Subject: Welding robot arm for our small-part cells

We build welding cells for shops that make brackets, seat frames and thin tube work. We want a six-axis arc welding robot arm, complete with its wire feeder and torch, and expect to order 2,000 a year. Without controller and welding source, it should cost you no more than €10,000 to make.

The arm stands on our floor plates, which have four M16 anchors on a 260 mm square. It must reach 1,434 mm from its swivel axis to the wrist's bending axis, and carry 3 kg with the load's centre up to 100 mm beyond the tool flange. We need at least 300° of swivel, 180°/s on the three main axes and 360°/s on the wrist axes. The wire tip must return to its place within 0.2 mm. The complete arm may weigh up to 170 kg, the limit of our lifting gear.

Our torch mounts sit on a 62 mm spigot, 6 mm high, with eight M4 screws and a 4 mm pin on a 56 mm circle. The torch works at 350 A and 35% duty with 1.2 mm wire.

Fixtures are crowded. The front half metre of the arm must pass between posts 220 mm apart, and torch cables that catch on clamps are our commonest stoppage. These cables also wear out, so a customer must be able to change one with hand keys, without opening the arm.

Our cabinets supply three-phase 200 V, 1.5 kVA on average. Expect spatter and grinding dust. The mountings for feeder and cables get used as handles, so allow for a 200 N pull. If power fails, the arm must stay where it is, even fully stretched. After a flat battery it must find its old positions without new teaching. ISO 10218-1 applies.

## Design

**What the stretched arm asks of the shoulder**

The reach fixes the skeleton. I put the shoulder 150 mm ahead of the swivel axis, make the lower arm 614 mm, and set the forearm line 200 mm above the elbow with 640 mm to the wrist. Stretched, that gives 150 + 614 + √(200² + 640²) = 1,434 mm.

The worst static case is the arm held out level. With estimated masses of 12.5 kg for the lower arm, 25 kg for elbow and feeder, 9.4 kg for the forearm and 4.1 kg for the bare wrist, and with the 3 kg load (torch included) 300 mm beyond the wrist axis, J2 carries (12.5 × 0.3 + 25 × 0.68 + 9.4 × 1.07 + 4.1 × 1.4 + 3 × 1.58) × 9.81 ≈ 405 N m. Reaching 200°/s in 0.3 s adds about 40 kg m² × 11.6 rad/s² ≈ 465 N m.

A spring balancer would relieve J2, but 405 N m is within the 600 N m rating of a compact cycloidal reducer, and 870 N m is within the drive's 1,500 N m peak. I leave the balancer out, with its cost and its bulk.

**Keeping the torch cable off the clamps**

A cable along the outside of the forearm is cheap and easy to change. But the forearm is 188 mm wide over its covers, which leaves 32 mm in all between the posts. The cable's end boot alone is 20 mm thick, and J6 would wind the cable round the torch. So the cable runs inside: from the feeder along the J4 axis, through a 46 mm bore, between two forearm cheeks and down through the wrist.

This decides where the wrist motors go. In the elbow, they would drive through two nested tubes in that same bore, round the cable. I put both 100 W motors across the forearm instead, and take the power forward by belts. Their wires must then cross J4, which they do in a loose coil of one and a half turns; from there they run below a partition that keeps them off the torch cable.

A one-sided forearm would be slimmer, but the J5 reducer's bearing would take J4's 96 N m peak alone. With a second bearing in the other cheek, 125 mm away, the moment becomes a pair of forces of about 770 N.

**Six drives**

| Axis | Ratio | Needed, N m | Rated / peak, N m | Speed |
|---|---|---|---|---|
| J1 | 100 | about 720, accelerating | 600 / 1,500 | 220°/s |
| J2 | 100 | 405 static, 870 accelerating | 600 / 1,500 | 200°/s |
| J3 | 100 | about 120 static | 230 / 612 | 220°/s |
| J4 | 80 | about 14 | 32 / 96 | 410°/s |
| J5 | 81.25 | about 14 | 16 / 34 | 410°/s |
| J6 | 52.5 | 2.9 | 6 / 15 | 610°/s |

J5 bears 3 kg × 9.81 × 0.3 m = 8.8 N m from the load, and about 5 N m from the wrist itself. J6 bears 2.9 N m if the load's centre lies 100 mm off its axis.

J1 and J2 use the same type of 1.3 kW motor, size of reducer and input gear, which serves the cost aim. At 220°/s and 100:1 the large motors turn at 3,670 rpm, so I order them wound for 4,000. J4 and J5 use strain-wave units behind belts. J6 has to leave a hole for the cable, so a belt, a 2:1 bevel pair and a 12-tooth pinion drive a 105-tooth ring gear round a 36 mm bore.

The motors' ratings add up to 3.65 kW. The 1.5 kVA average therefore means that rated power is for bursts; holding still takes torque but little power.

**Iron below, aluminium above**

Base and turning head are ductile iron, where mass does little harm to the drives. Lower arm, elbow housing, forearm and wrist body are A356. The lower arm and elbow castings weigh roughly 8 kg each. In iron they would add about 26 kg, and take the arm past 170 kg.

At 2,000 a year, deep hollow shapes suit sand moulds with cores: base, head, lower arm, elbow and wrist body. The forearm and three thin covers repay a metal mould. Flat covers, brackets and the slotted motor plates are laser-cut sheet, which needs no tool of its own. Pins, shafts, pulleys and bearing housings are turned. The castings get draft, stock on machined faces, and seats that can be reached from a few sides.

**Stops that bend before castings break**

The J1 drive can push 1,500 / 0.164 = 9.1 kN against its stop, and J3 612 / 0.088 = 7.0 kN. Both stops are pins of S355, which bend if struck at full speed and are then renewed. But J1's takes only about 300 J, and the stretched arm, with about 56 kg m² round J1, brings ½ × 56 × 3.84² ≈ 413 J at 220°/s. J2 meets two polyurethane buffers, 40 mm across. Each takes about 100 J before the castings meet, but the stretched arm at 200°/s brings ½ × 40 × 3.49² ≈ 244 J. On either axis the motor's rotor, about 8.4 kg m² as felt through the reducer, adds 50 to 60 J, and the drive may push on; on J2 the arm's weight does too. Before release, a stronger J1 stop, still weaker than the castings, and larger J2 buffers must take all of this, which may cost J2 some travel. A thicker J1 pin alone may not do: at 15 to 20 kN, 164 mm from the axis, today's pin already brakes the arm with 2.5 to 3.3 kN m. Most of that tilts J2's main bearings, which are rated at 2.0 kN m. What these and J3's bearings stand in a single knock has to be worked out first, and may call for a longer stroke instead of a harder stop. Whether J3's pin can stop the forearm at 220°/s has to be worked out too. J4, J5 and J6 have no mechanical stops.

**Wires through turning joints**

The motor harness rolls round the J1 reducer in a greased channel between radii of 96 and 136 mm, lined with polyester sheet. It climbs inside the lower arm in a conduit. The welding lead goes up outside, in two clips. The wrist motors lie in a room closed against dust by sheet covers on foam, above and in front, and by the belt covers at the sides.

**Assembly and service**

The arm is built from the floor up: base, J1 reducer, head, J2, lower arm, J3, elbow, J4. The harness is laid with all covers off. The wrist is built on the bench, where an eccentric cartridge sets the mesh of the J6 pinion, and then slides between the cheeks. Motor plates with slots tension the belts.

At the zeros of J1 to J5, a 6 mm gauge pin slides through holes in both links; J6 has a two-pin gauge, for which the torch and its locating pin must come off. These restore the encoder counts after a flat battery.

A slit clamp holds each end of the torch cable. Two M4 screws and two sensor plugs free it.

**Check against the brief**

- Reach: met, 1,434 mm.
- Payload: to be tested; J5 is the tightest, at about 14 of 16 N m, and the torch cable's stiffness comes on top.
- Swivel: met, 340°.
- Speeds: met, 200°/s on the slowest main axis and 410°/s on the slowest wrist axis. The main drives don't give rated torque and top speed together.
- Return within 0.2 mm: to be tested. J6 may have 6.2 minutes of play, which is 0.11 mm at a wire 60 mm off its axis.
- Mass: to be weighed. The budget is 142 kg; the pieces as now sized add up to about 154 kg of the 170 allowed, and cables, hoses and grease come on top.
- Post gap: met, 188 mm, with J4 at its zero; a rolled forearm is wider, and how far it may roll between the posts has to be worked out.
- Floor plate and torch mounts: met; 18 mm holes on the 260 mm square, and the flange as specified.
- Torch duty: to be tested. The cable has 60 mm² of copper for 350 × √0.35 = 207 A of equal heating. The contact tip is for 1.2 mm wire.
- Cable change: to be tested. No cover comes off, but the front sensor plug has to be threaded out through a groove 8.5 mm wide in the torch mount.
- Supply: 200 V met; the 1.5 kVA average is to be tested.
- Spatter and dust: to be tested.
- 200 N pull: met on the feeder bracket. At its top, 0.31 m from the screws, the pull makes about 187 MPa, and the weight of feeder and bracket some 25 more; S235 yields at 235, and the sheet folds only at half as much again. To be tested on the lead bracket.
- Power failure: met. The J2 brake holds 10 N m × 100 = 1,000 N m against 405, J3's 450 against 120, J4's 102 against 14, J5's 26 against 14, and J6's 17 against 3.
- Flat battery: gauge holes provided; accuracy to be tested.
- ISO 10218-1: not met, as J1's pin and J2's buffers can't stop the stretched arm at full speed; the rest is to be tested, with the controller.
- €10,000: not costed yet, which must be done before release. Shared J1 and J2 drives, sheet parts without tools and metal moulds for only four castings serve it.

The price of the slim arm is paid by its cables. With J4 and J6 both at their ends, the torch cable twists by 350° over 840 mm, more than ordinary robot cable bears, so it is a wear part. The conduit, welding lead and torch cable also bend more tightly at the ends of travel than is usual for them. Only the controller keeps J4 and J6 from overtwisting the cables, so its limits for them must be safety-rated, or both axes need stops. Bending J5 also turns J6, which the controller must take out.

These cables carry 350 A or 200 V, and a broken sheath can burn or shock someone. Before release, the travels of J2 to J6 must be narrowed until each cable keeps to its maker's limits of bend and twist; the angles have to be worked out, and may put some welds out of reach. But the full reach needs J3 at 90° − arctan(200/640) ≈ 73°, and welding straight down needs the wrist square to the forearm, so a cable that can't bear these must give way to a suppler one. The model has none of these changes yet: it still has the weaker J1 pin, the smaller J2 buffers, the wider travels of J2 to J6 and the original cables.

design.py (build123d, millimetres) builds the pieces and their assembly, and ends with product, the parts list, where each made piece names the folder of its shop programs. Its other words: bodies: what moves as one, the first standing still; joins: how the copies of a body hold; joints: a tree, each at 0 in the pose drawn; flexible: thin and springy; couples: gears, screws, belts and cables; order: each copy with the way it comes from, and how far; show: about six seconds of the product at work; stands: false if it is held, hung or bolted down; mounted: what a wall, door or bench holds; along: threaded on before the wire is fixed; in_place: wound, tied or threaded where it sits; yearly: how many are made in a year; spec: the ratings, loads, sizes and flows of such a product; drives: what moves each axis; tools: tool points with their payload; unit: two parts of one bought reducer or screw; harnesses: wires and cables with their ends, holds and runs, cut to length; tolerances: datums, sizes and fits that matter, by piece. Part 1 of 5:

FILE: design.py
"""Six-axis arc welding robot: 3 kg payload, 1,434 mm reach, hollow wrist, with its wire feeder and torch."""

from bisect import bisect
from dataclasses import dataclass
from functools import cache
from itertools import accumulate
from math import acos, atan2, copysign, cos, degrees, dist, hypot, pi, radians, sin, sqrt, tan

from build123d import *


# ---------------------------------------------------------------- skeleton
SHOULDER = (150, 450)  # J2: ahead of J1, above the floor
LOWER_ARM = 614  # J2 to J3
ELBOW_RISE = 200  # J3 to the J4 line
FOREARM = 640  # J3 to J5
WRIST_OFFSET = 30  # J5 to the J6 line
WRIST_DROP = 200  # J5 to the tool flange
SWIVEL = -30

BASE = Rot(0, 0, -SWIVEL)
HEAD = Location()
ARM = Pos(SHOULDER[0], 0, SHOULDER[1])
ELBOW = ARM * Pos(0, 0, LOWER_ARM)
FORE = ELBOW * Pos(0, 0, ELBOW_RISE)
WRIST = FORE * Pos(FOREARM, 0, 0)
TOOL = WRIST * Pos(WRIST_OFFSET, 0, -WRIST_DROP)

# ---------------------------------------------------------------- shop standards
DRAFT = 1.5
STOCK = 2.5  # on machined faces of castings
PLAY = 0.04  # off the diameter of a pilot
TIGHT = 0.02  # interference of a light press fit
RUBBER_FIT = 0.3  # oversize of a seal or cap in its seat
PITCH = {3: 0.5, 4: 0.7, 5: 0.8, 6: 1, 8: 1.25, 10: 1.5, 12: 1.75, 20: 1.5}  # M20 is a cable gland's fine thread
CLEAR = {3: 3.4, 4: 4.5, 5: 5.5, 6: 6.6, 8: 9, 10: 11, 16: 18}
CAP_HEAD = {3: (5.5, 2.5), 4: (7, 3), 5: (8.5, 4), 6: (10, 5), 8: (13, 6), 10: (16, 8), 12: (18, 10)}  # head, key
WASHERS = {4: (4.3, 9, 0.8), 5: (5.3, 10, 1), 8: (8.4, 16, 1.6)}  # ISO 7089, hardened to 300 HV: under screws of class 12.9 they press on aluminium with 220 MPa
DRILL_POINT = 140
EDGE_BREAK = 0.3  # the programs chamfer the cut edges of castings; they are drawn square
ZERO_PIN = 6  # at an axis's zero, a gauge pin slides through a reamed hole in each of its two links
CENTRE = [(0, 0)]
CUT, KEEP = Mode.SUBTRACT, Mode.INTERSECT


# ---------------------------------------------------------------- patterns and outlines
def polar(r, angle, centre=(0, 0)):
    return centre[0] + r * cos(radians(angle)), centre[1] + r * sin(radians(angle))


def ring(circle, count, first=0, centre=(0, 0)):
    return [polar(circle / 2, first + 360 * k / count, centre) for k in range(count)]


def grid(us, vs):
    return [(u, v) for u in us for v in vs]


def point(side, at, level):
    """A place given on the two other axes, (y, z), (x, z) or (x, y), at a level along the axis that side names."""
    k = "XYZ".index(side[-1])
    return Vector(*at[:k], level, *at[k:2])


def facing(side, at=(0, 0), level=0):
    """The plane at that place whose z looks toward side."""
    return Plane(point(side, at, level), x_dir=point(side, (1, 0), 0), z_dir=point(side, (0, 0), -1 if "-" in side else 1))


def corners(*points):
    """An outline as circles (u, v, r), from its corners (u, v, r) in anticlockwise order. A hollow corner's r comes out negative."""
    circles = []
    for a, (u, v, r), b in zip(points[-1:] + points[:-1], points, points[1:] + points[:1]):
        before, after = atan2(v - a[1], u - a[0]), atan2(b[1] - v, b[0] - u)
        turn = (after - before + pi) % (2 * pi) - pi
        r = copysign(r, turn)
        circles.append((*polar(r / cos(turn / 2), degrees(before + turn / 2) + 90, (u, v)), r))
    return circles


def oblong(u0, u1, v0, v1, r):
    return [(u0 + r, v0 + r, r), (u1 - r, v0 + r, r), (u1 - r, v1 - r, r), (u0 + r, v1 - r, r)]


def inset(circles, by):
    return [(u, v, r - by) for u, v, r in circles]


def arcs(circles):
    """Start, middle and end of each circle's arc, where straight lines touch its neighbours."""
    normals = [degrees(atan2(b[1] - a[1], b[0] - a[0]) - acos((a[2] - b[2]) / dist(a[:2], b[:2]))) for a, b in zip(circles, circles[1:] + circles[:1])]
    for (u, v, r), first, last in zip(circles, normals[-1:] + normals[:-1], normals):
        sweep = (last - first) % 360 if r > 0 else -((first - last) % 360)
        yield [polar(r, first + sweep * share, (u, v)) for share in (0, 0.5, 1)]


def sketch(side, circles, level):
    """The face inside an outline, looking toward side."""
    plane = facing(side, circles[0][:2], level)
    if len(circles) == 1:
        return Face(Wire.make_circle(circles[0][2], plane))
    spans = [[point(side, p, level) for p in arc] for arc in arcs(circles)]
    face = Face(Wire([edge for a, b in zip(spans, spans[1:] + spans[:1]) for edge in (Edge.make_three_point_arc(*a), Edge.make_line(a[2], b[0]))]))
    return face if face.normal_at().dot(plane.z_dir) > 0 else -face


# ---------------------------------------------------------------- features
def pad(side, circles, start, end, edge=0, draft=0, mode=Mode.ADD):
    """Extrudes an outline along an axis, with draft, and rounds its far edge."""
    side = "+-"[end < start] + side[-1]
    with BuildPart() as feature:
        extrude(sketch(side, circles, start), abs(end - start), dir=facing(side).z_dir)
        if draft:
            walls = [face for face in feature.faces() if abs(face.normal_at().dot(facing(side).z_dir)) < 0.5]
            add(feature.solid().draft(walls, facing(side, level=start), draft), mode=Mode.REPLACE)
        if edge:
            fillet(feature.faces().sort_by(Axis((0, 0, 0), facing(side).z_dir))[-1].edges(), edge)
    add(feature.part, mode=mode)


def slab(circles, right, left, edge=0, mode=Mode.ADD):
    """A cast shape, drawn both ways from the parting at y = 0."""
    with BuildPart() as feature:
        for end in filter(None, (right, left)):
            pad("Y", circles, 0, end, edge, DRAFT)
    add(feature.part, mode=mode)


def turned(profile, side="Z", at=(0, 0), mode=Mode.ADD):
    """Revolves a profile of (radius, level) about an axis; a third number rounds that corner."""
    plane = facing(side[-1], at)
    with BuildPart() as feature:
        with BuildSketch(Plane(plane.origin, x_dir=plane.x_dir, z_dir=-plane.y_dir)) as half:
            Polygon(*[p[:2] for p in profile], align=None)
            for r, level, radius in [p for p in profile if len(p) == 3]:
                fillet(half.vertices().sort_by_distance((r, level, 0))[0], radius)
        revolve(axis=Axis(plane.origin, plane.z_dir))
    add(feature.part, mode=mode)


def rod(d, start, end, side="Z", at=CENTRE, mode=Mode.ADD):
    add([Solid.make_cylinder(d / 2, abs(end - start), facing(side[-1], p, min(start, end))) for p in at], mode=mode)


def block(x0, x1, y0, y1, z0, z1, mode=Mode.ADD):
    add(Solid.make_box(x1 - x0, y1 - y0, z1 - z0, Plane((x0, y0, z0))), mode=mode)


def wedge(side, outline, half, mode=Mode.ADD):
    """Extrudes a sharp-cornered outline both ways along an axis."""
    add(Solid.extrude(Face(Wire.make_polygon([point(side, at, -half) for at in outline])), point(side, (0, 0), 2 * half)), mode=mode)


def hexagon(flats, start, end, side="Z", at=(0, 0), mode=Mode.ADD):
    with BuildSketch(facing(side, at, start)) as section:
        RegularPolygon(flats / 2, 6, major_radius=False)
    extrude(section.sketch, end - start, mode=mode)


def beam_section(z, y0, y1, half, fullness):
    """A full, rounded section across Z whose halves lean in from the parting at x = 0."""
    lean, edges = tan(radians(DRAFT)) * half, []
    for way in (1, -1):
        turns = [k * pi / 400 for k in range(401)]
        rise = [sin(t) ** (2 / fullness) if 0 < k < 400 else 0 for k, t in enumerate(turns)]
        fine = [Vector(way * half * r, (y0 + y1) / 2 + ((y1 - y0) / 2 - lean * r) * copysign(abs(cos(t)) ** (2 / fullness), cos(t)), z) for t, r in zip(turns, rise)]
        run = [0, *accumulate((b - a).length for a, b in zip(fine, fine[1:]))]
        spots = [(bisect(run, s := run[-1] * k / 16) - 1, s) for k in range(1, 16)]
        points = [fine[0], *(fine[i] + (fine[i + 1] - fine[i]) * ((s - run[i]) / (run[i + 1] - run[i])) for i, s in spots), fine[-1]]
        ends = [Vector(sense * way * half, -lean, 0).normalized() * (run[-1] / 16) for sense in (1, -1)]
        edges.append(Edge.make_spline(points, ends, parameters=list(range(17)), scale=False))
    return Wire(edges)


def beam(rows, count=24):
    """Lofts rows (z, y0, y1, half width, fullness), at even steps on curves that never overshoot them."""
    rates = [[(v - u) / (b[0] - a[0]) for u, v in zip(a, b)] for a, b in zip(rows, rows[1:])]
    slopes = [rates[0], *([2 * p * q / (p + q) if p * q > 0 else 0 for p, q in zip(a, b)] for a, b in zip(rates, rates[1:])), rates[-1]]
    sections = []
    for i in range(count):
        z = rows[0][0] + (rows[-1][0] - rows[0][0]) * i / (count - 1)
        k = min(bisect([row[0] for row in rows], z), len(rows) - 1) - 1
        h = rows[k + 1][0] - rows[k][0]
        t = (z - rows[k][0]) / h
        sections.append(beam_section(*[(1 + 2 * t) * (1 - t) ** 2 * a + t * (1 - t) ** 2 * h * p + t * t * (3 - 2 * t) * b + t * t * (t - 1) * h * q
                                       for a, b, p, q in zip(rows[k], rows[k + 1], slopes[k], slopes[k + 1])]))
    add(Solid.make_loft(sections))


@dataclass
class Cut:
    """A machined feature, cut from side between the levels top and floor.
    kind: "face" and "pocket" (at is an outline, d the cutter); "bore", "spot", "drill", "ream" and "tap" (at lists the places)."""

    name: str
    kind: str
    side: str
    at: list
    d: float
    top: float
    floor: float
    lead: float = 0  # chamfer at the mouth
    hollow: float = 0  # diameter that is already open
    position: float = 0  # tolerance of a seat's place, where it centres nothing

    @property
    def depth(self):
        return abs(self.top - self.floor)

    @property
    def drilled(self):
        """Diameter and full depth of the drilled hole."""
        if self.kind == "tap":
            return round(self.d - PITCH[self.d], 1), self.depth + 2 * PITCH[self.d]
        return (round(self.d - 0.2, 1), self.depth + 1) if self.kind == "ream" else (self.d, self.depth)

    def profile(self):
        r = self.d / 2
        points = [(0, 0), (r + self.lead, 0), (r, -self.lead), (r, -self.depth)]
        if self.kind in ("bore", "spot"):
            return list(dict.fromkeys([*points, (0, -self.depth)]))
        d, depth = self.drilled
        return list(dict.fromkeys([*points, (d / 2, -self.depth), (d / 2, -depth), (0, -depth - d / 2 / tan(radians(DRILL_POINT / 2)))]))


def machine(cuts):
    for cut in cuts:
        if cut.kind in ("face", "pocket"):
            pad(cut.side, cut.at, cut.floor, cut.top, mode=CUT)
            continue
        with BuildPart() as hole:
            turned(cut.profile())
        with Locations(*[facing(cut.side, at, cut.top) for at in cut.at]):
            add(hole.part, clean=False, mode=CUT)


def casting(mould, cuts):
    """A cast piece: its skin, less its cores, machined."""
    skin, *cores = mould
    with BuildPart() as piece:
        add(skin)
        for core in cores:
            add(core, mode=CUT)
        machine(cuts)
    return piece.part


def lathed(profile, cuts=()):
    """A turned piece with its holes."""
    with BuildPart() as piece:
        turned(profile)
        machine(cuts)
    return piece.part


def steps(outside, inside=(), edge=0.5):
    """A turned profile from lists of level, diameter, level, diameter ... level, with its standing edges chamfered."""
    def side(sizes):
        return [(d / 2, level) for a, d, b in zip(sizes[::2], sizes[1::2], sizes[2::2]) for level in (a, b)]
    sharp = side(outside) + side(inside or (outside[0], 0, outside[-1]))[::-1]
    profile = []
    for a, p, b in zip(sharp[-1:] + sharp[:-1], sharp, sharp[1:] + sharp[:1]):
        standing = (p[0] - a[0]) * (b[1] - p[1]) - (p[1] - a[1]) * (b[0] - p[0]) > 0
        if standing and p[0] and min(dist(a, p), dist(b, p)) > 2 * edge:
            profile += [tuple(u + (v - u) * edge / dist(p, q) for u, v in zip(p, q)) for q in (a, b)]
        else:
            profile.append(p)
    return profile


@dataclass
class Teeth:
    """Involute teeth of 20 degrees between two levels; one points along +x."""

    module: float
    count: float
    start: float = 0
    end: float = 0
    shift: float = 0
    backlash: float = 0.05

    @property
    def pitch(self):
        return self.module * self.count / 2

    @property
    def tip(self):
        return self.pitch + self.module * (1 + self.shift)

    @property
    def root(self):
        return self.tip - 2.25 * self.module

    def flank(self):
        """(radius, half angle of the tooth) from root to tip."""
        pressure = radians(20)
        base = self.pitch * cos(pressure)
        at_base = (pi / 2 + 2 * self.shift * tan(pressure) - self.backlash / self.module) / self.count + tan(pressure) - pressure
        low = max(base, self.root)
        radii = [low + (self.tip - low) * share for share in (0, 0.45, 1)]
        points = [(r, degrees(at_base - tan(acos(base / r)) + acos(base / r))) for r in radii]
        return [(self.root, points[0][1])] * (low > self.root) + points


def toothed(teeth):
    """Cuts the gaps between the teeth."""
    *foot, low, middle, tip = teeth.flank()
    step = 360 / teeth.count
    with BuildPart() as gap:
        with BuildSketch(Plane.XY.offset(teeth.start)):
            with BuildLine():
                sides = [[polar(r, a) for r, a in (*foot, low, middle, tip)], [polar(r, step - a) for r, a in (*foot, low, middle, tip)]]
                for points in sides:
                    ThreePointArc(*points[-3:])
                    if foot:
                        Line(*points[:2])
                ThreePointArc(sides[0][0], polar(teeth.root, step / 2), sides[1][0])
                Polyline(sides[0][-1], polar(teeth.tip + 1, step / 2), sides[1][-1])
            make_face()
        extrude(amount=teeth.end - teeth.start, dir=(0, 0, 1))
    with PolarLocations(0, teeth.count):
        add(gap.part, mode=CUT)


KEYS = {8: (2, 0.8), 14: (5, 2), 16: (5, 2), 19: (6, 2.5)}  # DIN 6885: width, and height over the shaft
KEY_ROOM = 0.2


def keyway(shaft, start, end):
    width, proud = KEYS[shaft]
    block(0, shaft / 2 + proud + KEY_ROOM, -width / 2, width / 2, start, end, CUT)


def key(shaft, start, end):
    width, proud = KEYS[shaft]
    r = (width - PLAY / 2) / 2
    pad("X", [(0, start + width / 2, r), (0, end - width / 2, r)], shaft / 2 + proud - width, shaft / 2 + proud)


@dataclass
class Sheet:
    """A sheet piece: its flat, and bends (from, to, angle) that fold what lies to the right of their line."""

    thickness: float
    outline: list
    holes: list
    bends: tuple = ()
    taps: tuple = ()  # (size, places)
    k = 0.38

    def allowance(self, angle):
        return radians(abs(angle)) * self.thickness * (1 + self.k)


def half_bend(t):
    """Half of the flat that a square bend takes."""
    return pi / 4 * t * (1 + Sheet.k)


def holes(d, places):
    return [[(*at, d / 2)] for at in places]


def slots(d, places, travel, angle):
    return [[(*polar(way * travel / 2, angle, at), d / 2) for way in (-1, 1)] for at in places]


def folded(sheet):
    """The flat, bent on an inner radius of one thickness."""
    t = sheet.thickness
    with BuildPart() as piece:
        pad("Z", sheet.outline, 0, t)
        for outline in sheet.holes:
            pad("Z", outline, 0, t, mode=CUT)
        for size, places in sheet.taps:
            rod(size, 0, t, at=places, mode=CUT)
        for a, b, angle in sheet.bends:
            along, zone = (Vector(*b) - Vector(*a)).normalized(), sheet.allowance(angle)
            out = along.cross(Vector(0, 0, 1))
            start = Vector(*a) - out * zone / 2
            beyond = Solid.make_box(400, dist(a, b), t, Plane(start, x_dir=out))
            root = (piece.part & beyond).faces().sort_by(Axis(start, out))[0]
            flange = piece.part & beyond.translate(out * zone)
            hinge = Axis(start + Vector(0, 0, 2 * t if angle > 0 else -t), along * (-1 if angle > 0 else 1))
            add(beyond, mode=CUT)
            revolve(root, hinge, abs(angle))
            add(flange.translate(out * -zone).rotate(hinge, abs(angle)))
    return piece.part


# ---------------------------------------------------------------- servo motors: flange face at z = 0, shaft toward -z, sockets toward +x
@dataclass(frozen=True)
class Motor:
    flange: float
    thick: float
    spigot: float
    circle: float
    screw: int
    shaft: int
    reach: float  # of the shaft
    end_screw: int
    body: float
    ends: tuple  # of stator, brake and encoder
    cap: float
    socket: float

    @property
    def holes(self):
        return ring(self.circle, 4 if self.flange > 40 else 2, 45)

    @property
    def mouths(self):
        """Of the power and the encoder socket."""
        return (self.body / 2 + self.socket / 2, 0, self.ends[0] - self.socket), (self.cap / 2 + self.socket / 2, 0, (self.ends[1] + self.ends[2]) / 2)


MAIN_MOTOR = Motor(130, 12, 110, 145, 8, 19, 40, 6, 118, (100, 130, 164), 84, 24)
ELBOW_MOTOR = Motor(90, 10, 80, 100, 6, 16, 36, 5, 84, (78, 104, 132), 68, 18)
ROLL_MOTOR = Motor(60, 7, 50, 70, 5, 14, 29, 6, 58, (80, 114, 138), 52, 18)
WRIST_MOTOR = Motor(40, 5, 30, 46, 4, 8, 25, 4, 38, (56, 84, 102), 36, 12)
SHAFT_SHOULDER = -6


def make_stator(m):
    with BuildPart() as piece:
        half = m.flange / 2
        pad("Z", oblong(-half, half, -half, half, m.flange / 16), 0, m.thick)
        rod(m.circle + 2.4 * m.screw, 0, m.thick, mode=KEEP)
        with BuildSketch():
            RegularPolygon(m.body / 2, 8, major_radius=False, rotation=22.5)
        extrude(amount=m.ends[0])
        if m.flange > 60:  # cooling ribs
            with BuildSketch(Plane.XY.offset(m.thick + 6)):
                with PolarLocations(m.body / 2, 7, 45, 315):
                    with GridLocations(1, m.body / 10, 1, 4):
                        Rectangle(6, m.body / 24)
            extrude(amount=m.ends[0] - m.thick - 12, mode=CUT)
        rod(m.spigot - PLAY, -max(2.5, m.thick / 2 - 1), 0)
        rod(m.socket, 0, m.mouths[0][0], "X", [m.mouths[0][1:]])
        rod(0.56 * m.body + 1, m.thick, m.ends[0] - 8, mode=CUT)  # air gap
        rod(m.shaft + 3.05, -6, m.ends[0], mode=CUT)
        rod(CLEAR[m.screw], 0, m.thick, at=m.holes, mode=CUT)
    return piece.part


def make_rotor(m):
    with BuildPart() as piece:
        turned(steps((-m.reach, m.shaft - PLAY / 2, SHAFT_SHOULDER, m.shaft + 3, m.thick + 0.1, 0.56 * m.body, m.ends[0] - 8.1, m.shaft + 3, m.ends[0] + 3,
                      0.6 * m.body, m.ends[0] + 7, m.shaft + 3, m.ends[1] + 4, 0.6 * m.cap, m.ends[1] + 6), edge=0.3))  # shaft, magnets, brake disc, code disc
        key(m.shaft, -m.reach + (12 if m.flange > 60 else 2), -10)
        rod(m.end_screw, -m.reach, -m.reach + 3 * m.end_screw, mode=CUT)
    return piece.part


def make_brake(m):
    with BuildPart() as piece:
        pad("Z", [(0, 0, m.body / 2 - 0.5)], m.ends[0], m.ends[1], (m.body - m.cap) / 6)
        rod(0.6 * m.body + 2, m.ends[0], m.ends[0] + 7.3, mode=CUT)
        rod(m.shaft + 4, m.ends[0], m.ends[1], mode=CUT)
    return piece.part


def make_encoder(m):
    with BuildPart() as piece:
        pad("Z", [(0, 0, m.cap / 2)], m.ends[1], m.ends[2], m.cap / 14)
        rod(max(15, 0.7 * m.socket), 0, m.mouths[1][0], "X", [m.mouths[1][1:]])
        rod(0.7 * m.cap, m.ends[1], m.ends[1] + 8, mode=CUT)
    return piece.part


# ---------------------------------------------------------------- cycloidal reducers: the carrier's face at z = 0, the motor above it
@dataclass(frozen=True)
class Reducer:
    flange: float
    pilot: float
    levels: tuple  # of the far end and of the flange's two faces
    circle: float
    screw: int
    carrier: float
    carrier_circle: float
    carrier_screw: int
    carrier_count: int
    module: float
    seal: tuple  # shaft, seat
    wall: float  # under the carrier's screws
    motor_face: float
    motor: Motor

    @property
    def case_holes(self):
        return ring(self.circle, 16, 11.25)

    @property
    def carrier_holes(self):
        return ring(self.carrier_circle, self.carrier_count, 180 / self.carrier_count)

    @property
    def sun(self):
        return Teeth(self.module, 18, self.levels[0], self.levels[0] + 11)

    @property
    def planet(self):
        return Teeth(self.module, 45, self.levels[0] + 1, self.levels[0] + 10)

    @property
    def crank_radius(self):
        return self.sun.pitch + self.planet.pitch


MAIN_REDUCER = Reducer(183, 151, (-70, -48, -28), 168, 8, 130, 88, 10, 9, 1.25, (30, 42), 16, 36, MAIN_MOTOR)
ELBOW_REDUCER = Reducer(133, 113, (-62, -40, -24), 123, 5, 94, 64, 8, 12, 1, (25, 35), 14, 32, ELBOW_MOTOR)
RING_PINS, SEAL_WIDTH, GEAR_WALL = 40, 7, 7
CORD, RING_GROOVE, FACE_RING = 2, (2.8, 1.5), 42  # O-rings: squeezed by 25%, in grooves that they fill to 75%


def make_reducer_case(r, tapped=True):
    end, seat, top = r.levels
    low = seat - 4 - RING_GROOVE[0]
    with BuildPart() as piece:
        turned(steps((end, r.pilot - PLAY, seat, r.flange, top, r.pilot, -6),
                     (end, 2 * (r.crank_radius + r.planet.tip) + 0.8, end + 11, r.carrier + 0.05, seat, r.carrier + 8.1, -18, r.carrier + 0.05, -6)))
        turned(steps((low, r.pilot + 1, seat - 4), (low, r.pilot - 2 * RING_GROOVE[1], seat - 4), 0.01), mode=CUT)
        rod(r.screw if tapped else CLEAR[r.screw], seat, top, at=r.case_holes, mode=CUT)
    return piece.part


def make_reducer_carrier(r):
    end, seat, _ = r.levels
    with BuildPart() as piece:
        turned(steps((end + 12, r.carrier - PLAY, seat + 0.05, r.carrier + 8, -18.05, r.carrier - PLAY, 0), (end + 12, r.seal[0] + 4, 0)))
        rod(r.carrier_screw, -18, 0, at=r.carrier_holes, mode=CUT)
        turned(steps((-RING_GROOVE[1], FACE_RING + 2 * RING_GROOVE[0], 1), (-RING_GROOVE[1], FACE_RING, 1), 0.01), mode=CUT)
        rod(16.05, end + 12, -22, at=ring(2 * r.crank_radius, 3), mode=CUT)
        rod(24.1, end + 21.95, -29.95, at=ring(2 * r.crank_radius, 3), mode=CUT)
    return piece.part


def make_reducer_crank(r):
    end = r.levels[0]
    with BuildPart() as piece:
        rod(2 * r.planet.tip, r.planet.start, r.planet.end)
        toothed(r.planet)
        rod(16, end + 1, -23)
        rod(24, end + 22, -30)  # eccentrics
    return piece.part


def input_gear_profile(r, grind=0):
    m, sun = r.motor, r.sun
    top, floor = r.motor_face - 8, r.motor_face - m.reach
    return steps((sun.start, 2 * sun.tip, sun.end, int(2 * sun.root), floor - GEAR_WALL, r.seal[0] + 2 * grind, top), (sun.start, CLEAR[m.end_screw], floor, m.shaft - 2 * grind, top))


def input_gear_keyway(r):
    return r.motor.shaft, r.motor_face - r.motor.reach + 10, r.motor_face - 8


def make_input_gear(r):
    with BuildPart() as piece:
        turned(input_gear_profile(r))
        toothed(r.sun)
        keyway(*input_gear_keyway(r))
    return piece.part


def make_main_input_gear():
    return make_input_gear(MAIN_REDUCER)


def make_elbow_input_gear():
    return make_input_gear(ELBOW_REDUCER)


def drive_seats(r, at, face, rim):
    """The seats of a drive along Y in the casting that holds its carrier and its motor."""
    m, top, floor = r.motor, face + r.motor_face, face + r.wall
    around = lambda places: [(at[0] + u, at[1] + v) for u, v in places]
    return [Cut("reducer room", "bore", "-Y", [at], r.flange + 5, rim, face - 4, 1, r.carrier - 8),
            Cut("carrier pilot H7", "bore", "-Y", [at], r.carrier, face - 4, face, 0.5),
            Cut("motor face", "pocket", "+Y", [(*at, m.circle / 2 + 1.5 * m.screw)], 20, top + 4, top, hollow=m.spigot - 8),
            Cut("motor pilot H7", "bore", "+Y", [at], m.spigot, top, floor, 0.5),
            Cut("oil seal seat H8", "bore", "+Y", [at], r.seal[1], floor, floor - SEAL_WIDTH, 0.5),
            Cut("shaft passage", "bore", "+Y", [at], r.seal[1] - 5, floor - SEAL_WIDTH, face - 1),
            Cut("carrier screws", "drill", "+Y", around(r.carrier_holes), CLEAR[r.carrier_screw], floor, face - 1),
            Cut("motor screws", "tap", "+Y", around(m.holes), m.screw, top, top - 2 * m.screw)]


# ---------------------------------------------------------------- base
FOOT, FOOT_TOP, BASE_TOP = 300, 16, 140
SOLE = 126  # the foot stands on two strips
ANCHORS = grid((-130, 130), (-130, 130))  # for the site's four M16 anchors, on a square of 260
BARREL, CHANNEL, PEDESTAL = 151, 145, 96  # radii: outside, and on both sides of the cable loop
CHANNEL_FLOOR, CHANNEL_ROOF, CLIP_RADIUS = 20, 205, 108  # the floor carries the pedestal
# The sleeved cable loop rolls in grease on two sheets of polyester. The one on the wall is bonded to ribs, and reaches past the gap into the head
SLIDE_SEAT, SLIDE_RIBS, SLIDE_ARC, SLIDE_TOP, SLIDE_SHEET = 137, (-64, 52, 90, 128), (-68, 145), 176, 1
J1_SEAT, PEDESTAL_UNDER = 70, 29
PANEL_X, PANEL_Z = -250, 64
PANEL_SCREWS = grid((-94, 94), (-34, 34))
BASE_BOSS, BASE_CLIP, EARTH = -104, (0, 52), (-20, 56)  # both screws face the connector panel's opening
RIM_GROOVE = [(CHANNEL, 116, 4), (158, 124, 3), (158, BASE_TOP - 6.5, 3), (CHANNEL, BASE_TOP - 6, 2)]  # cores the rim out to an even wall
J1_ZERO_BEARING = 160
J1_STOP, J1_ZERO = (164, 0), polar(160, J1_ZERO_BEARING)
# The stop pin holds the drive's peak of 9 kN. Struck at speed, its neck bends at 15 to 20 kN and takes 300 J in 18 mm; it is then pulled and renewed
STOP_SEAT, STOP_SHANK, STOP_DEPTH, STOP_SLEEVE = 98, 25, 54, (22, 28, 10)
STOP_PIN = steps((-STOP_DEPTH, STOP_SHANK - PLAY, 0, 28, 3, STOP_SLEEVE[0], BASE_TOP + STOP_SLEEVE[2] - STOP_SEAT), edge=0.8)
J1_VENT = (0, 43)  # the grease way crosses the channel in a web, where the cable loop never comes
BASE_HOLES = [Cut("grease way", "drill", "-Y", [J1_VENT], 8.5, -BARREL - 1, -68), Cut("grease vent", "tap", "-Y", [J1_VENT], 10, -BARREL - 1, 13 - BARREL),
              Cut("cable clip and earth screw", "tap", "-X", [BASE_CLIP, EARTH], 5, BASE_BOSS, BASE_BOSS + 10)]
BASE_TOOLING = Cut("dowel holes", "drill", "-Z", grid((-104, 104), (-138, 138)), 8, -2.2, 22)
BASE_CUTS = [
    *[Cut("sole", "face", "-Z", oblong(x - 18, x + 18, -156, 156, 5), 50, -6, 0) for x in (-SOLE - 10, SOLE + 10)],
    Cut("anchor holes", "drill", "-Z", ANCHORS, CLEAR[16], 0, 21),
    Cut("rim", "pocket", "+Z", [(0, 0, 172)], 20, BASE_TOP + 5, BASE_TOP, hollow=2 * CHANNEL - 4),
    Cut("room for the stop pin", "pocket", "+Z", oblong(J1_STOP[0] - 15, J1_STOP[0] + 34, -38, 38, 11), 20, BASE_TOP, STOP_SEAT),
    Cut("reducer seat", "pocket", "+Z", [(0, 0, PEDESTAL + 4)], 20, J1_SEAT + 3, J1_SEAT, hollow=140),
    Cut("reducer pilot H7", "bore", "+Z", CENTRE, MAIN_REDUCER.pilot, J1_SEAT, J1_SEAT - 24, 1, 138),
    Cut("anchor seats", "spot", "+Z", ANCHORS, 31, FOOT_TOP + 5, FOOT_TOP),
    Cut("reducer screws", "tap", "+Z", MAIN_REDUCER.case_holes, 8, J1_SEAT, J1_SEAT - 18),
    Cut("stop pin hole", "ream", "+Z", [J1_STOP], STOP_SHANK, STOP_SEAT, STOP_SEAT - STOP_DEPTH - 2),
    Cut("zero pin hole", "ream", "+Z", [J1_ZERO], ZERO_PIN, BASE_TOP, BASE_TOP - 10),
    Cut("panel face", "face", "-X", oblong(-110, 110, 6, 122, 5), 80, PANEL_X - 6, PANEL_X),
    Cut("panel screws", "tap", "-X", [(y, PANEL_Z + z) for y, z in PANEL_SCREWS], 5, PANEL_X, PANEL_X + 9),
]


@cache
def base_mould():
    half = FOOT / 2
    with BuildPart() as saddle:  # joins the rim to the connector box
        rod(331, 110, 126)
        block(-170, -100, -96, 96, 110, 126, KEEP)
    with BuildPart() as skin:
        slab(corners((-half - 2, -5.8, 5), (-SOLE, -5.8, 5), (8 - SOLE, 1, 5), (SOLE - 8, 1, 5), (SOLE, -5.8, 5), (half + 2, -5.8, 5), (half + 2, 21, 5), (-half - 2, 21, 5)), -half, half)
        pad("Z", corners((-160, 0, 5), (-148, -152, 20), (148, -152, 20), (160, 0, 5), (148, 152, 20), (-148, 152, 20)), -10, 30, mode=KEEP)
        turned([(0, 8), (BARREL - 5, 8), (BARREL, 24), (BARREL, 112, 6), (166, 121, 3), (166, BASE_TOP + STOCK), (0, BASE_TOP + 10)])
        slab(oblong(PANEL_X - 5, -90, 11, 117, 12), -104, 104, 4)  # connector box
        add(saddle.part)
        slab(oblong(PANEL_X + 8, -200, 100, 139, 9), -70, 70, 6)
        slab(corners((134, 12, 6), (158, 12, 6), (J1_STOP[0] + 22, 34, 10), (J1_STOP[0] + 28, STOP_SEAT + 3, 6), (134, STOP_SEAT + 3, 6)), -27, 27, 5)  # boss of the stop
    with BuildPart() as channel:
        turned([(87, CHANNEL_FLOOR, 8), (CHANNEL - 1, CHANNEL_FLOOR, 6), *RIM_GROOVE, (CHANNEL, 176), (0, 186), (0, 38), (71, 38, 4),
                (72.5, J1_SEAT + STOCK), (PEDESTAL, J1_SEAT + STOCK), (PEDESTAL, 47, 4), (87, 39, 4)])
        pad("Y", [(*J1_VENT, 10), (0, 0, 10)], -BARREL, -77, mode=CUT)
        for angle, half, crest in [(0, 44, SLIDE_SEAT), *[(angle, 5, SLIDE_SEAT) for angle in SLIDE_RIBS], (J1_ZERO_BEARING, 8, BARREL)]:
            with BuildPart(mode=Mode.PRIVATE) as rib:
                block(PEDESTAL, 160, -half, half, 0, BASE_TOP + 4)
                rod(2 * crest, 0, BASE_TOP + 4, mode=CUT)
            add(Rot(0, 0, angle) * rib.part, mode=CUT)
        pad("X", oblong(EARTH[0] - 11, BASE_CLIP[0] + 11, 10, 66, 5), -76, BASE_BOSS, 2, mode=CUT)
        slab(oblong(PANEL_X + 11, -112, CHANNEL_FLOOR + 1, 110, 8), -97, 97, 4)
        slab(oblong(PANEL_X - 40, PANEL_X + 28, 24, 104, 6), -86, 86)
        slab(oblong(PANEL_X + 17, -207, 90, 132, 6), -63, 63, 3)
    with BuildPart() as hollow:
        turned([(0, -36), (74, -30), (73, PEDESTAL_UNDER, 5), (0, PEDESTAL_UNDER)])
    return skin.part, channel.part, hollow.part


def make_base():
    return casting(base_mould(), [BASE_TOOLING, *BASE_CUTS, *BASE_HOLES])


def make_j1_stop_pin():
    return lathed(STOP_PIN)


FLOOR_LINER = Sheet(SLIDE_SHEET, [(0, 0, 134), (*polar(116.5, SLIDE_ARC[1] + 10), 18), (0, 0, -98), (*polar(116.5, SLIDE_ARC[0]), 18)], [])


def make_floor_liner():
    return folded(FLOOR_LINER)


def make_wall_liner():
    with BuildPart() as piece:
        with BuildSketch(Plane.XZ):
            with Locations((SLIDE_SEAT, CHANNEL_FLOOR)):
                Rectangle(SLIDE_SHEET, SLIDE_TOP - CHANNEL_FLOOR, align=(Align.MAX, Align.MIN))
        revolve(axis=Axis.Z, revolution_arc=SLIDE_ARC[1] - SLIDE_ARC[0])
    return piece.part


# ---------------------------------------------------------------- turning head
BRIM, BRIM_UNDER = 185, 142
J1_FACE, J2_FACE = J1_SEAT - MAIN_REDUCER.levels[1], -14  # where the reducers' carriers seat
PLATE_SEAT, WELL, PLATE_CIRCLE = 150, 172, 186  # the J1 motor plate
PLATE_SCREWS = ring(PLATE_CIRCLE, 12, 15)
RING, RING_FACE = 105, -60
BOX_SIDE, BOX_TOP, PLATFORM_TOP, DOME_TOP, DOME_SEAT = -198, 347, 273, 211, 213.5
COLUMN = [(*SHOULDER, RING - 2), (24, 338, -58), (104, 200, 20), (130, 200, 20), (182, 236, 26)]
# Behind the J2 reducer, four pockets core out the disc between the motor's screws as far as the parting
DISC_POCKETS = [[(*SHOULDER, 87.5), (*polar(79, angle + 29, SHOULDER), 9), (*SHOULDER, -69.5), (*polar(79, angle - 29, SHOULDER), 9)] for angle in range(0, 360, 90)]
PLATFORM_FLOOR, BOX_INSIDE = 212, BOX_SIDE + 11
CABLE_BOX = corners((-112, 200, 18), (13, 200, 18), (13, 353, 18), (-70, 353, 18), (-112, 300, 18))
BOX_COVER = corners((-102, 212, 10), (2, 212, 10), (2, 342, 10), (-65, 342, 10), (-102, 296, 10))
BOX_SCREWS = [(-94, 220), (-6, 220), (-6, 334), (-61, 334), (-94, 292)]
LEAD_BRACKET_SCREWS = grid((40,), (224, 254))
# The arm's flanks meet the buffers squarely at -93 and +157 degrees. Each takes about 100 J in 14 mm, at 12 kN; the castings would meet 15 mm on
BUFFER, STOP_TILT = (40, 40), 67
STOP_FRAME = Rot(0, STOP_TILT, 0)
REAR_STOP, FRONT_STOP = (-36, -140, BOX_TOP), (-163, -143, 222)  # the front one in the tilted frame
J2_STOPS = [Pos(*REAR_STOP), STOP_FRAME * Pos(*FRONT_STOP)]
FRONT_STOP_CUTS = [Cut("buffer seat", "pocket", "+Z", [(*FRONT_STOP[:2], BUFFER[0] / 2 + 4)], 20, FRONT_STOP[2] + 24, FRONT_STOP[2]),
                   Cut("stop buffer", "tap", "+Z", [FRONT_STOP[:2]], 8, FRONT_STOP[2], FRONT_STOP[2] - 13)]
J2_ZERO, J3_ZERO, J4_ZERO, J5_ZERO, J6_ZERO = (-44, 116), (0, 84), (0, 85), (-2, -54), (43, 0)  # from their axes
HEAD_CLIP, DOME_CLIP, LOOP_CLIP, LOOP_SEAT = (60, -122), polar(116, 125), (-CLIP_RADIUS, 0), DOME_TOP - 1
HEAD_TOOLING = [Cut("tooling holes", "drill", "+Z", [polar(166, 140), polar(166, 205)], 8, 162, 150), Cut("shipping lug", "drill", "+Z", [(128, 212)], 8, 235, 203)]
HEAD_CUTS = [
    Cut("brim", "face", "-Z", [(0, 0, BRIM + 6)], 80, BRIM_UNDER - 6, BRIM_UNDER),
    Cut("motor plate seat", "pocket", "-Z", [(0, 0, 106)], 20, PLATE_SEAT - 4, PLATE_SEAT, hollow=WELL - 10),
    Cut("motor plate pilot H7", "bore", "-Z", CENTRE, WELL, PLATE_SEAT, PLATE_SEAT + 28, 1, WELL - 10),
    Cut("motor plate screws", "tap", "-Z", PLATE_SCREWS, 8, PLATE_SEAT, PLATE_SEAT + 16),
    Cut("J1 zero pin hole", "ream", "-Z", [J1_ZERO], ZERO_PIN, BRIM_UNDER + 10, BRIM_UNDER + 23),
    Cut("box side", "face", "-Y", oblong(-120, 110, 190, 360, 5), 80, BOX_SIDE - 4, BOX_SIDE),
    Cut("ring face", "pocket", "-Y", [(*SHOULDER, RING + 3)], 20, RING_FACE - 4, RING_FACE, hollow=176),
    *drive_seats(MAIN_REDUCER, SHOULDER, J2_FACE, RING_FACE),
    Cut("J2 zero pin hole", "ream", "-Y", [(SHOULDER[0] + J2_ZERO[0], SHOULDER[1] + J2_ZERO[1])], ZERO_PIN, -43, 1),
    Cut("cover screws", "tap", "-Y", BOX_SCREWS, 4, BOX_SIDE, BOX_SIDE + 8),
    Cut("bracket screws", "tap", "-Y", LEAD_BRACKET_SCREWS, 6, BOX_SIDE, BOX_SIDE + 17),
    Cut("buffer seat", "pocket", "+Z", [(*REAR_STOP[:2], BUFFER[0] / 2 + 2)], 20, BOX_TOP + 6, BOX_TOP),
    Cut("clip seat", "pocket", "+Z", oblong(HEAD_CLIP[0] - 11, HEAD_CLIP[0] + 11, HEAD_CLIP[1] - 54, HEAD_CLIP[1] + 11, 10.5), 20, PLATFORM_TOP + 5, PLATFORM_TOP),
    Cut("clip seat", "spot", "+Z", [DOME_CLIP], 42, DOME_SEAT + 4, DOME_SEAT),
    Cut("stop buffer", "tap", "+Z", [REAR_STOP[:2]], 8, BOX_TOP, BOX_TOP - 13),
    Cut("conduit clip", "tap", "+Z", [HEAD_CLIP], 5, PLATFORM_TOP, PLATFORM_TOP - 9),
    Cut("cable clip", "tap", "+Z", [DOME_CLIP], 5, DOME_SEAT, CHANNEL_ROOF - 2),
    Cut("loop clip screw", "spot", "+Z", [LOOP_CLIP], 12, DOME_TOP + 2, LOOP_SEAT),
    Cut("loop clip screw", "drill", "+Z", [LOOP_CLIP], CLEAR[5], LOOP_SEAT, CHANNEL_ROOF - 1),
]
SPARE_HOLE = Cut("for the user's hose clip", "tap", "+X", [(14, SHOULDER[1])], 6, SHOULDER[0] + RING - 2, SHOULDER[0] + RING - 14)


@cache
def head_mould():
    motor_face = J2_FACE + MAIN_REDUCER.motor_face
    with BuildPart() as column:
        pad("Y", COLUMN, 0, 140, draft=DRAFT)
        pad("X", corners((-20, 150, 5), (128, 150, 5), (128, 322, 40), (32, 470, 60), (32, 580, 5), (-20, 580, 5)), 0, 300, mode=KEEP)
        flank = [face for face in column.faces() if face.normal_at().Y > 0.5]
        fillet([edge for edge in column.edges() if sum(edge in face.edges() for face in flank) == 1], 7)
        pad("Y", COLUMN, 0, -46, 12, DRAFT)
        slab([(*SHOULDER, RING + 1)], RING_FACE - STOCK, 6, 2.5)
        pad("Y", [(*SHOULDER, 92)], 140, motor_face + STOCK, 3, DRAFT, CUT)  # bay of the J2 motor
        pad("Y", [(*SHOULDER, 52)], motor_face + 4, J2_FACE + MAIN_REDUCER.wall + STOCK, 3, 3, CUT)
    with BuildPart() as platform:
        pad("Z", corners((-40, 30, 16), (-40, BOX_SIDE - STOCK, 16), (96, BOX_SIDE - STOCK, 40), (152, -130, 60), (190, 30, 16)), 180, 300)
        pad("Y", oblong(-80, 220, 198, 280, 10), 0, -210, draft=DRAFT, mode=KEEP)
        fillet([edge for edge in platform.edges() if abs(edge.tangent_at().Z) < 0.5 and edge.center().Y < -1], 12)
    with BuildPart() as skin:
        turned([(0, BRIM_UNDER - 12), (BRIM, BRIM_UNDER - STOCK), (BRIM, 159, 5), (149, 163, 10), (145, 214, 18), (0, 219)])
        add(column.part)
        add(platform.part)
        slab(CABLE_BOX, BOX_SIDE - STOCK - 0.5, 0, 4)
        pad("Y", corners((96, 208, 6), (157.5, 208, 6), (133, 266, 6), (96, 266, 6)), -90, -175, 5, DRAFT)  # boss of the front buffer
        slab(oblong(100, 156, 200, 240, 10), 0, 236, 3)  # lug for the shipping bracket
        slab(oblong(96, 116, 520, 576, 6), -42, 0, 3)  # lug for the zero pin
        pad("Y", [(*SHOULDER, 91.5)], RING_FACE - 4, J2_FACE - 4 - STOCK, 1.5, 2, CUT)
        for outline in DISC_POCKETS:
            pad("Y", outline, J2_FACE - 5 - STOCK, -0.5, 4, 2, CUT)
    with BuildPart() as channel:
        turned([(0, 96), (180, 106), (180, 153, 3), (148, 153, 3), (147, BRIM_UNDER - STOCK), (141.5, BRIM_UNDER - STOCK), (139.5, CHANNEL_ROOF, 10),
                (95, CHANNEL_ROOF, 5), (95, 184, 5), (101, 174, 5), (101, PLATE_SEAT - STOCK), (0, PLATE_SEAT - STOCK)])
        pad("Z", oblong(-184, -144, -9, 9, 2), 160, BRIM_UNDER - 1, mode=CUT)  # stop lug
    with BuildPart() as column_room:
        pad("Y", [(106, 224, 10), (169, 224, 10), (191, 240, 10), (219, 363, 8), (*SHOULDER, 3 - RING), (104, 349, 8)], -39, 130)
        pad("X", corners((-38, 204, 8), (84, 204, 8), (121, 236, 20), (121, 318, 30), (78, 384, 8), (-38, 384, 8)), 80, 240, mode=KEEP)
    with BuildPart() as rooms:
        turned([(0, PLATE_SEAT - STOCK), (83, PLATE_SEAT - STOCK), (83.5, 174), (88.5, 182), (89.5, 335, 20), (20, 400), (0, 402)])
        slab(oblong(-150, 22, DOME_TOP, 372, 6), -88, 24)
        pad("Y", inset(CABLE_BOX, 11), -94, BOX_INSIDE, 3)
        pad("Y", corners((-86, 228, 12), (-14, 228, 12), (-14, 326, 12), (-57, 326, 12), (-86, 289, 12)), BOX_SIDE + 20, BOX_SIDE - 35, draft=DRAFT)
        pad("Z", corners((-20, -94, 8), (-20, BOX_INSIDE, 8), (92, BOX_INSIDE, 20), (144, -128, 40), (166, -30, 8), (98, -30, 8), (56, -94, 40)), PLATFORM_FLOOR, 267, 4)
        add(column_room.part)
        slab(oblong(60, 250, 230, 278, 6), -8, 42)  # window in front
        pad("Z", [(*polar(124, -117), 15), (*polar(122, -96), 15)], CHANNEL_ROOF - 6, 232)  # the harness comes up here
        rod(46, -10, 40, "X", [(-152, PLATFORM_TOP + 25)])  # and leaves here
        pad("Y", oblong(15, 42, PLATFORM_TOP + 1, 326, 6), -30, -152)
        pad("Y", [(-78, 268, 18)], -80, -100)  # to the motors
        with BuildPart(mode=Mode.PRIVATE) as backing:
            turned([(0, -22), (12, -22, 4), (32, -8, 4), (33, 24), (0, 24)])
        add([place * backing.part for place in J2_STOPS], mode=CUT)
        add(channel.part, mode=CUT)
    return skin.part, channel.part, rooms.part


def make_turning_head():
    with BuildPart() as tilted:
        add(STOP_FRAME.inverse() * casting(head_mould(), [*HEAD_TOOLING, *HEAD_CUTS, SPARE_HOLE]))
        machine(FRONT_STOP_CUTS)
    with BuildPart() as piece:
        add(STOP_FRAME * tilted.part)
    return piece.part


PLATE_FLANGE, PLATE_PILOT = (PLATE_SEAT - 12 - J1_FACE, PLATE_SEAT - J1_FACE), WELL - 0.1
J1_INLET, J1_GALLERY, PLATE_HUB = (7, 74), (7, 5), 167  # the grease goes in beside the motor, and across to the reducer's bore
J1_PLATE = steps((-4, PLATE_HUB, PLATE_FLANGE[0], 202, PLATE_FLANGE[1], PLATE_PILOT, MAIN_REDUCER.motor_face),
                 (-4, MAIN_REDUCER.carrier, 0, 37, MAIN_REDUCER.wall - SEAL_WIDTH, MAIN_REDUCER.seal[1], MAIN_REDUCER.wall, MAIN_MOTOR.spigot, MAIN_REDUCER.motor_face))
J1_PLATE_RIM = Cut("head screws", "drill", "+Z", PLATE_SCREWS, CLEAR[8], PLATE_FLANGE[1], PLATE_FLANGE[0] - 1)
J1_PLATE_CUTS = [
    Cut("carrier screws", "drill", "+Z", MAIN_REDUCER.carrier_holes, CLEAR[10], MAIN_REDUCER.wall, -1),
    Cut("motor screws", "tap", "+Z", MAIN_MOTOR.holes, 8, MAIN_REDUCER.motor_face, MAIN_REDUCER.motor_face - 16),
    Cut("grease inlet", "tap", "+Z", [J1_INLET], 10, MAIN_REDUCER.motor_face, MAIN_REDUCER.motor_face - 12.5),
    Cut("grease way", "drill", "+Z", [J1_INLET], 4.5, MAIN_REDUCER.motor_face - 15, J1_GALLERY[1]),
]
J1_PLATE_HOLES = [Cut("grease way", "drill", "+Y", [J1_GALLERY], 5, PLATE_HUB / 2, 15), Cut("its plug", "tap", "+Y", [J1_GALLERY], 6, PLATE_HUB / 2, PLATE_HUB / 2 - 8.5)]


def make_j1_motor_plate():
    return lathed(J1_PLATE, [J1_PLATE_RIM, *J1_PLATE_CUTS, *J1_PLATE_HOLES])


# ---------------------------------------------------------------- lower arm: origin on J2
HUB, HUB_FACE, HUB_BACK, HUB_DISH, HUB_SEATS = 99, J2_FACE + MAIN_REDUCER.levels[1], -120, -98, -107
J3, J3_FACE = (0, LOWER_ARM), -7
TOP_HUB, TOP_FACE, TOP_BACK, TOP_DISH, TOP_SEATS = 73, J3_FACE + ELBOW_REDUCER.levels[1], -88, -82, -78
ARM_ROWS = [(-10, -115, -72, 88, 6), (46, -139, -67, 84, 6), (95, -162, -72, 63, 7), (138, -180, -92, 54, 8), (200, -183, -100, 52, 8), (320, -186, -104, 50, 8),
            (432, -186, -100, 49, 8), (478, -175, -86, 49, 8), (542, -120, -53, 51, 7), (586, -91, -51, 57, 6), (616, -84, -53, 60, 6)]  # at the J2 hub the flanks enclose the screw seats
ARM_ROOM = [(108, -152, -88, 47, 5), (138, -170, -100, 46, 5), (200, -176, -107, 45, 5), (320, -179, -111, 43, 5), (432, -178, -107, 42, 5), (456, -174, -104, 40, 5),
            (482, -168, -102, 35, 5)]
LOWER_WINDOW, UPPER_WINDOW, WINDOW_CORNER = (36.5, -30, 150), (37, 448, 640), 30  # half width, from, to; their ends are arched, where the arm's twist passes into the closed beam
CONDUIT_CLIPS = [(-26, -124, 116), (-25, -114, 484)]  # their screws, in the arm's two windows
LEAD_CLIPS, LEAD_SEAT = [(0, 178), (0, 385)], -190
# The J3 stop pin holds the drive's peak. Struck at speed, its neck bends before a casting breaks; it is then driven out from the window and renewed
STOP_RADIUS, J3_STOP_SEAT = 88, -90  # its tip runs in a groove of the elbow housing
J3_STOP = (0, LOWER_ARM - STOP_RADIUS)
J3_STOP_SHANK, J3_STOP_DEPTH, J3_STOP_NECK, J3_STOP_LENGTH = 22, 25, 16, 50
J3_STOP_PIN = [((J3_STOP_SHANK - PLAY) / 2 - 0.8, 0), *[((J3_STOP_SHANK - PLAY) / 2, level) for level in (0.8, J3_STOP_DEPTH)],
               *[(J3_STOP_NECK / 2, level) for level in (J3_STOP_DEPTH + 1.5, J3_STOP_LENGTH - 0.8)], (J3_STOP_NECK / 2 - 0.8, J3_STOP_LENGTH), (0, J3_STOP_LENGTH), (0, 0)]
J2_PLUGS, J3_PLUGS = [(36, -36), (-50, 6)], ring(64, 2, 30, J3)
TOP_SCREWS = [(x, LOWER_ARM + z) for x, z in ELBOW_REDUCER.case_holes]
ARM_TOOLING = Cut("drain holes", "drill", "+Y", [(-6, 134), (20, 134), (-22, 510), (22, 510)], 6, -58, -110)

ARM_CUTS = [
    Cut("J2 face", "pocket", "+Y", [(0, 0, HUB + 4)], 16, HUB_FACE + 5, HUB_FACE, hollow=140),
    Cut("J2 pilot H7", "bore", "+Y", CENTRE, MAIN_REDUCER.pilot, HUB_FACE, HUB_FACE - 24, 1),
    Cut("J2 room for the gear screw", "bore", "+Y", CENTRE, 26, HUB_FACE - 24, HUB_FACE - 30),
    Cut("J3 face", "pocket", "+Y", [(*J3, TOP_HUB + 4)], 16, TOP_FACE + 5, TOP_FACE, hollow=102),
    Cut("J3 pilot H7", "bore", "+Y", [J3], ELBOW_REDUCER.pilot, TOP_FACE, TOP_FACE - 24, 1),
    Cut("J3 room for the gear screw", "bore", "+Y", [J3], 26, TOP_FACE - 24, TOP_FACE - 29),
    Cut("stop pin seat H7", "bore", "+Y", [J3_STOP], J3_STOP_SHANK, TOP_FACE - 4, J3_STOP_SEAT, position=0.5),
    Cut("zero lug", "pocket", "+Y", oblong(J2_ZERO[0] - 18, 14, J2_ZERO[1] - 14, J2_ZERO[1] + 14, 9), 16, HUB_FACE + 4, HUB_FACE),
    Cut("J2 zero pin hole", "ream", "+Y", [J2_ZERO], ZERO_PIN, HUB_FACE, HUB_FACE - 10),
    Cut("J3 zero pin hole", "ream", "+Y", [(0, LOWER_ARM + J3_ZERO[1])], ZERO_PIN, TOP_FACE - 3, TOP_FACE - 20),
    Cut("J2 case screws", "drill", "+Y", MAIN_REDUCER.case_holes, CLEAR[8], HUB_FACE, HUB_SEATS - 1),
    Cut("J3 case screws", "drill", "+Y", TOP_SCREWS, CLEAR[5], TOP_FACE, TOP_SEATS - 1),
    Cut("drift hole", "drill", "+Y", [J3_STOP], CLEAR[8], J3_STOP_SEAT, J3_STOP_SEAT - 9),
    Cut("dish", "bore", "-Y", [J3], 100, TOP_BACK - 18, TOP_DISH),
    Cut("J2 screw seats", "spot", "-Y", MAIN_REDUCER.case_holes, WASHERS[8][1] + 1, -166, HUB_SEATS),
    Cut("J3 screw seats", "spot", "-Y", TOP_SCREWS, WASHERS[5][1] + 1, -120, TOP_SEATS),
    *[Cut("conduit clip seat", "bore", "-Y", [(x, z)], 18, y - 5, y) for x, y, z in CONDUIT_CLIPS],
    *[Cut("lead clip seat", "pocket", "-Y", oblong(-38, 38, z - 14, z + 14, 9), 16, LEAD_SEAT - 4, LEAD_SEAT) for _, z in LEAD_CLIPS],
    *[Cut("conduit clip", "tap", "-Y", [(x, z)], 5, y, y + 10) for x, y, z in CONDUIT_CLIPS],
    Cut("lead clips", "tap", "-Y", LEAD_CLIPS, 5, LEAD_SEAT, LEAD_SEAT + 17),
    Cut("J2 grease inlet and vent", "tap", "+Y", J2_PLUGS, 10, HUB_FACE - 24, HUB_DISH - 3),
    Cut("J3 grease inlet and vent", "tap", "-Y", J3_PLUGS, 10, TOP_DISH, TOP_DISH + 14),
]


@cache
def lower_arm_mould():
    with BuildPart() as skin:
        beam(ARM_ROWS)
        turned([(0, HUB_BACK - 8), (HUB, HUB_BACK, 6), (HUB, HUB_FACE + STOCK), (0, HUB_FACE + STOCK + 9)], "Y")
        turned([(0, TOP_BACK - 6), (TOP_HUB, TOP_BACK, 4), (TOP_HUB, TOP_FACE + STOCK), (0, TOP_FACE + STOCK + 7)], "Y", J3)
        for end in (J2_ZERO[0] - 10, 6):  # lug for the zero pin of J2
            pad("X", oblong(-88, HUB_FACE + STOCK, J2_ZERO[1] - 8, J2_ZERO[1] + 8, 4), 0, end, 2, DRAFT)
        pad("X", oblong(-92, -66, -40, -24, 3), 0, HUB + 3, 2, DRAFT)  # pad for the zero mark
        for end in (-9, 9):  # lug for the zero pin of J3
            pad("X", oblong(TOP_FACE - 18, TOP_FACE - 4, LOWER_ARM + TOP_HUB - 8, LOWER_ARM + J3_ZERO[1] + 8, 4), 0, end, 2, DRAFT)
        for _, z in LEAD_CLIPS:
            for way in (-1, 1):
                pad("X", oblong(LEAD_SEAT - 3, -174, z - 11, z + 11, 3), 0, way * 32, 1.5, DRAFT)
    with BuildPart() as arches:
        for half, start, end in (LOWER_WINDOW, UPPER_WINDOW):
            pad("Y", oblong(-half, half, start, end, WINDOW_CORNER), -230, -80)
    with BuildPart() as room:
        for way in (-1, 1):
            pad("X", corners((-225, 20, 8), (HUB_DISH - 1, 20, 8), (-108, 152, 8), (-225, 152, 8)), 0, way * LOWER_WINDOW[0], 5, DRAFT)
            pad("X", corners((-225, 446, 8), (-109, 446, 8), (-98, 490, 8), (-91, 590, 8), (-225, 590, 8)), 0, way * UPPER_WINDOW[0], 5, DRAFT)
        add(arches.part, mode=KEEP)
        beam(ARM_ROOM, 12)
        turned([(0, -170), (72, -166), (70, HUB_DISH, 6), (0, HUB_DISH)], "Y")
        for x, y, z in CONDUIT_CLIPS:
            pad("Y", [(x, z, 8.5)], -80, y - STOCK, mode=CUT)
        pad("Y", oblong(-46, 46, 71.5, 96, 4), -80, HUB_SEATS - STOCK, 2, mode=CUT)  # land for the two case screws in the window
    with BuildPart() as lower_seat:
        turned([(0, HUB_FACE - 21), (72, HUB_FACE - 21, 4), (73, HUB_FACE + 30), (0, HUB_FACE + 34)], "Y")
    with BuildPart() as upper_seat:
        turned([(0, TOP_FACE - 21), (53, TOP_FACE - 21, 4), (54, TOP_FACE + 30), (0, TOP_FACE + 33)], "Y", J3)
    return skin.part, room.part, lower_seat.part, upper_seat.part


def make_lower_arm():
    return casting(lower_arm_mould(), [ARM_TOOLING, *ARM_CUTS])


def make_j3_stop_pin():
    return lathed(J3_STOP_PIN)


# ---------------------------------------------------------------- belts of 4.5 pitch
BELT_PITCH, BELT_WIDTH, BELT_BACK, PITCH_LINE = 4.5, 6, 1.2, 0.38
TOOTH_WIDTH = 2.93  # S4.5M: each flank is an arc of this radius about the other flank's foot on the pitch line; the tooth is 1.71 high
GROOVE_FLANK, GROOVE_DEPTH, GROOVE_MOUTH, GROOVE_CORNER = 3, 1.8, 0.5, 0.8  # the pulley's groove for it: radius of the flanks, depth, radii at the mouth and the floor
J4_BELT, J5_BELT, J6_BELT = (104, 30, 48), (158, 16, 26), (207, 16, 48)  # teeth of the belt, the motor's pulley and the driven one


def pulley_radius(teeth):
    return round(teeth * BELT_PITCH / (2 * pi) - PITCH_LINE, 2)


def span(belt):
    """The centre distance at which a belt is taut."""
    length, small, large = (teeth * BELT_PITCH for teeth in belt)
    free = length - (small + large) / 2
    return (free + sqrt(free ** 2 - 2 * ((large - small) / pi) ** 2)) / 4


# ---------------------------------------------------------------- elbow housing: origin on J3
J4 = (0, ELBOW_RISE)
BARREL_FACE, BRACKET_FACE = -45, -80
ELBOW_REAR, ELBOW_FRONT, ELBOW_SIDE, ELBOW_TOP = 52, 165, -125, 303
LOBE_BEARING, LOBE_REAR, LOBE_SEAT = -41, 100, 102
LOBE = polar(span(J4_BELT), LOBE_BEARING, J4)  # the J4 motor's line
LOBE_SCREWS = [(-40, 0), (40, 0), (0, -40)]
BELT_WINDOW, WINDOW_CAP, WINDOW_SEAT = (127.5, LOBE[1]), (32, 7), LOBE[0] + 36.5  # to lead the J4 belt onto its motor's pulley and see it track
GLAND, GLAND_SEAT = (54, 50), LOBE_REAR - 1  # the leads of the J3 and J4 motors leave here
CARRIER_RING = Sheet(3, [(0, 0, ELBOW_MOTOR.spigot / 2 - 0.5)], [*holes(48, CENTRE), *holes(CLEAR[8], ELBOW_REDUCER.carrier_holes)])
ELBOW_WING = corners((88, 77, 16), (162, 77, 16), (162, 262, 16), (74, 262, 16), (54, 222, 16), (61, 120, 16))
WEB_THROAT = [(72, 122, 10), (44, 112, -16)]  # the web's top sweeps up into the J4 barrel, behind the wing
ELBOW_EARS = [(140, 266), (52, 172), (136, 73)]
ELBOW_LUGS = [[(*at, 9), (*polar(14, inward, at), 12)] for at, inward in zip(ELBOW_EARS, (-90, 0, 110))]
ELBOW_CLIP, ELBOW_CLIP_BEARING, WALL_CLIP = (123, 104), 138, (140, 134)
J4_PILOT, J4_SCREWS = 130, ring(146, 8, 22.5)
REAR_SCREWS = ring(146, 4, 45)
BRACKET_SCREWS = grid((-16, 12), (34, 62))
ELBOW_TOOLING = Cut("tooling holes", "drill", "+X", [(50, 285), (76, 54)], 5, 163, 94)
J3_RANGE = (-85, 150)
STOP_ENDS = [polar(STOP_RADIUS, -90 - end) for end in J3_RANGE]  # the pin meets them 2 degrees past the range
STOP_GROOVE = [(0, 0, STOP_RADIUS + 10.5), (*STOP_ENDS[0], 11), (0, 0, 11.5 - STOP_RADIUS), (*STOP_ENDS[1], 11)]
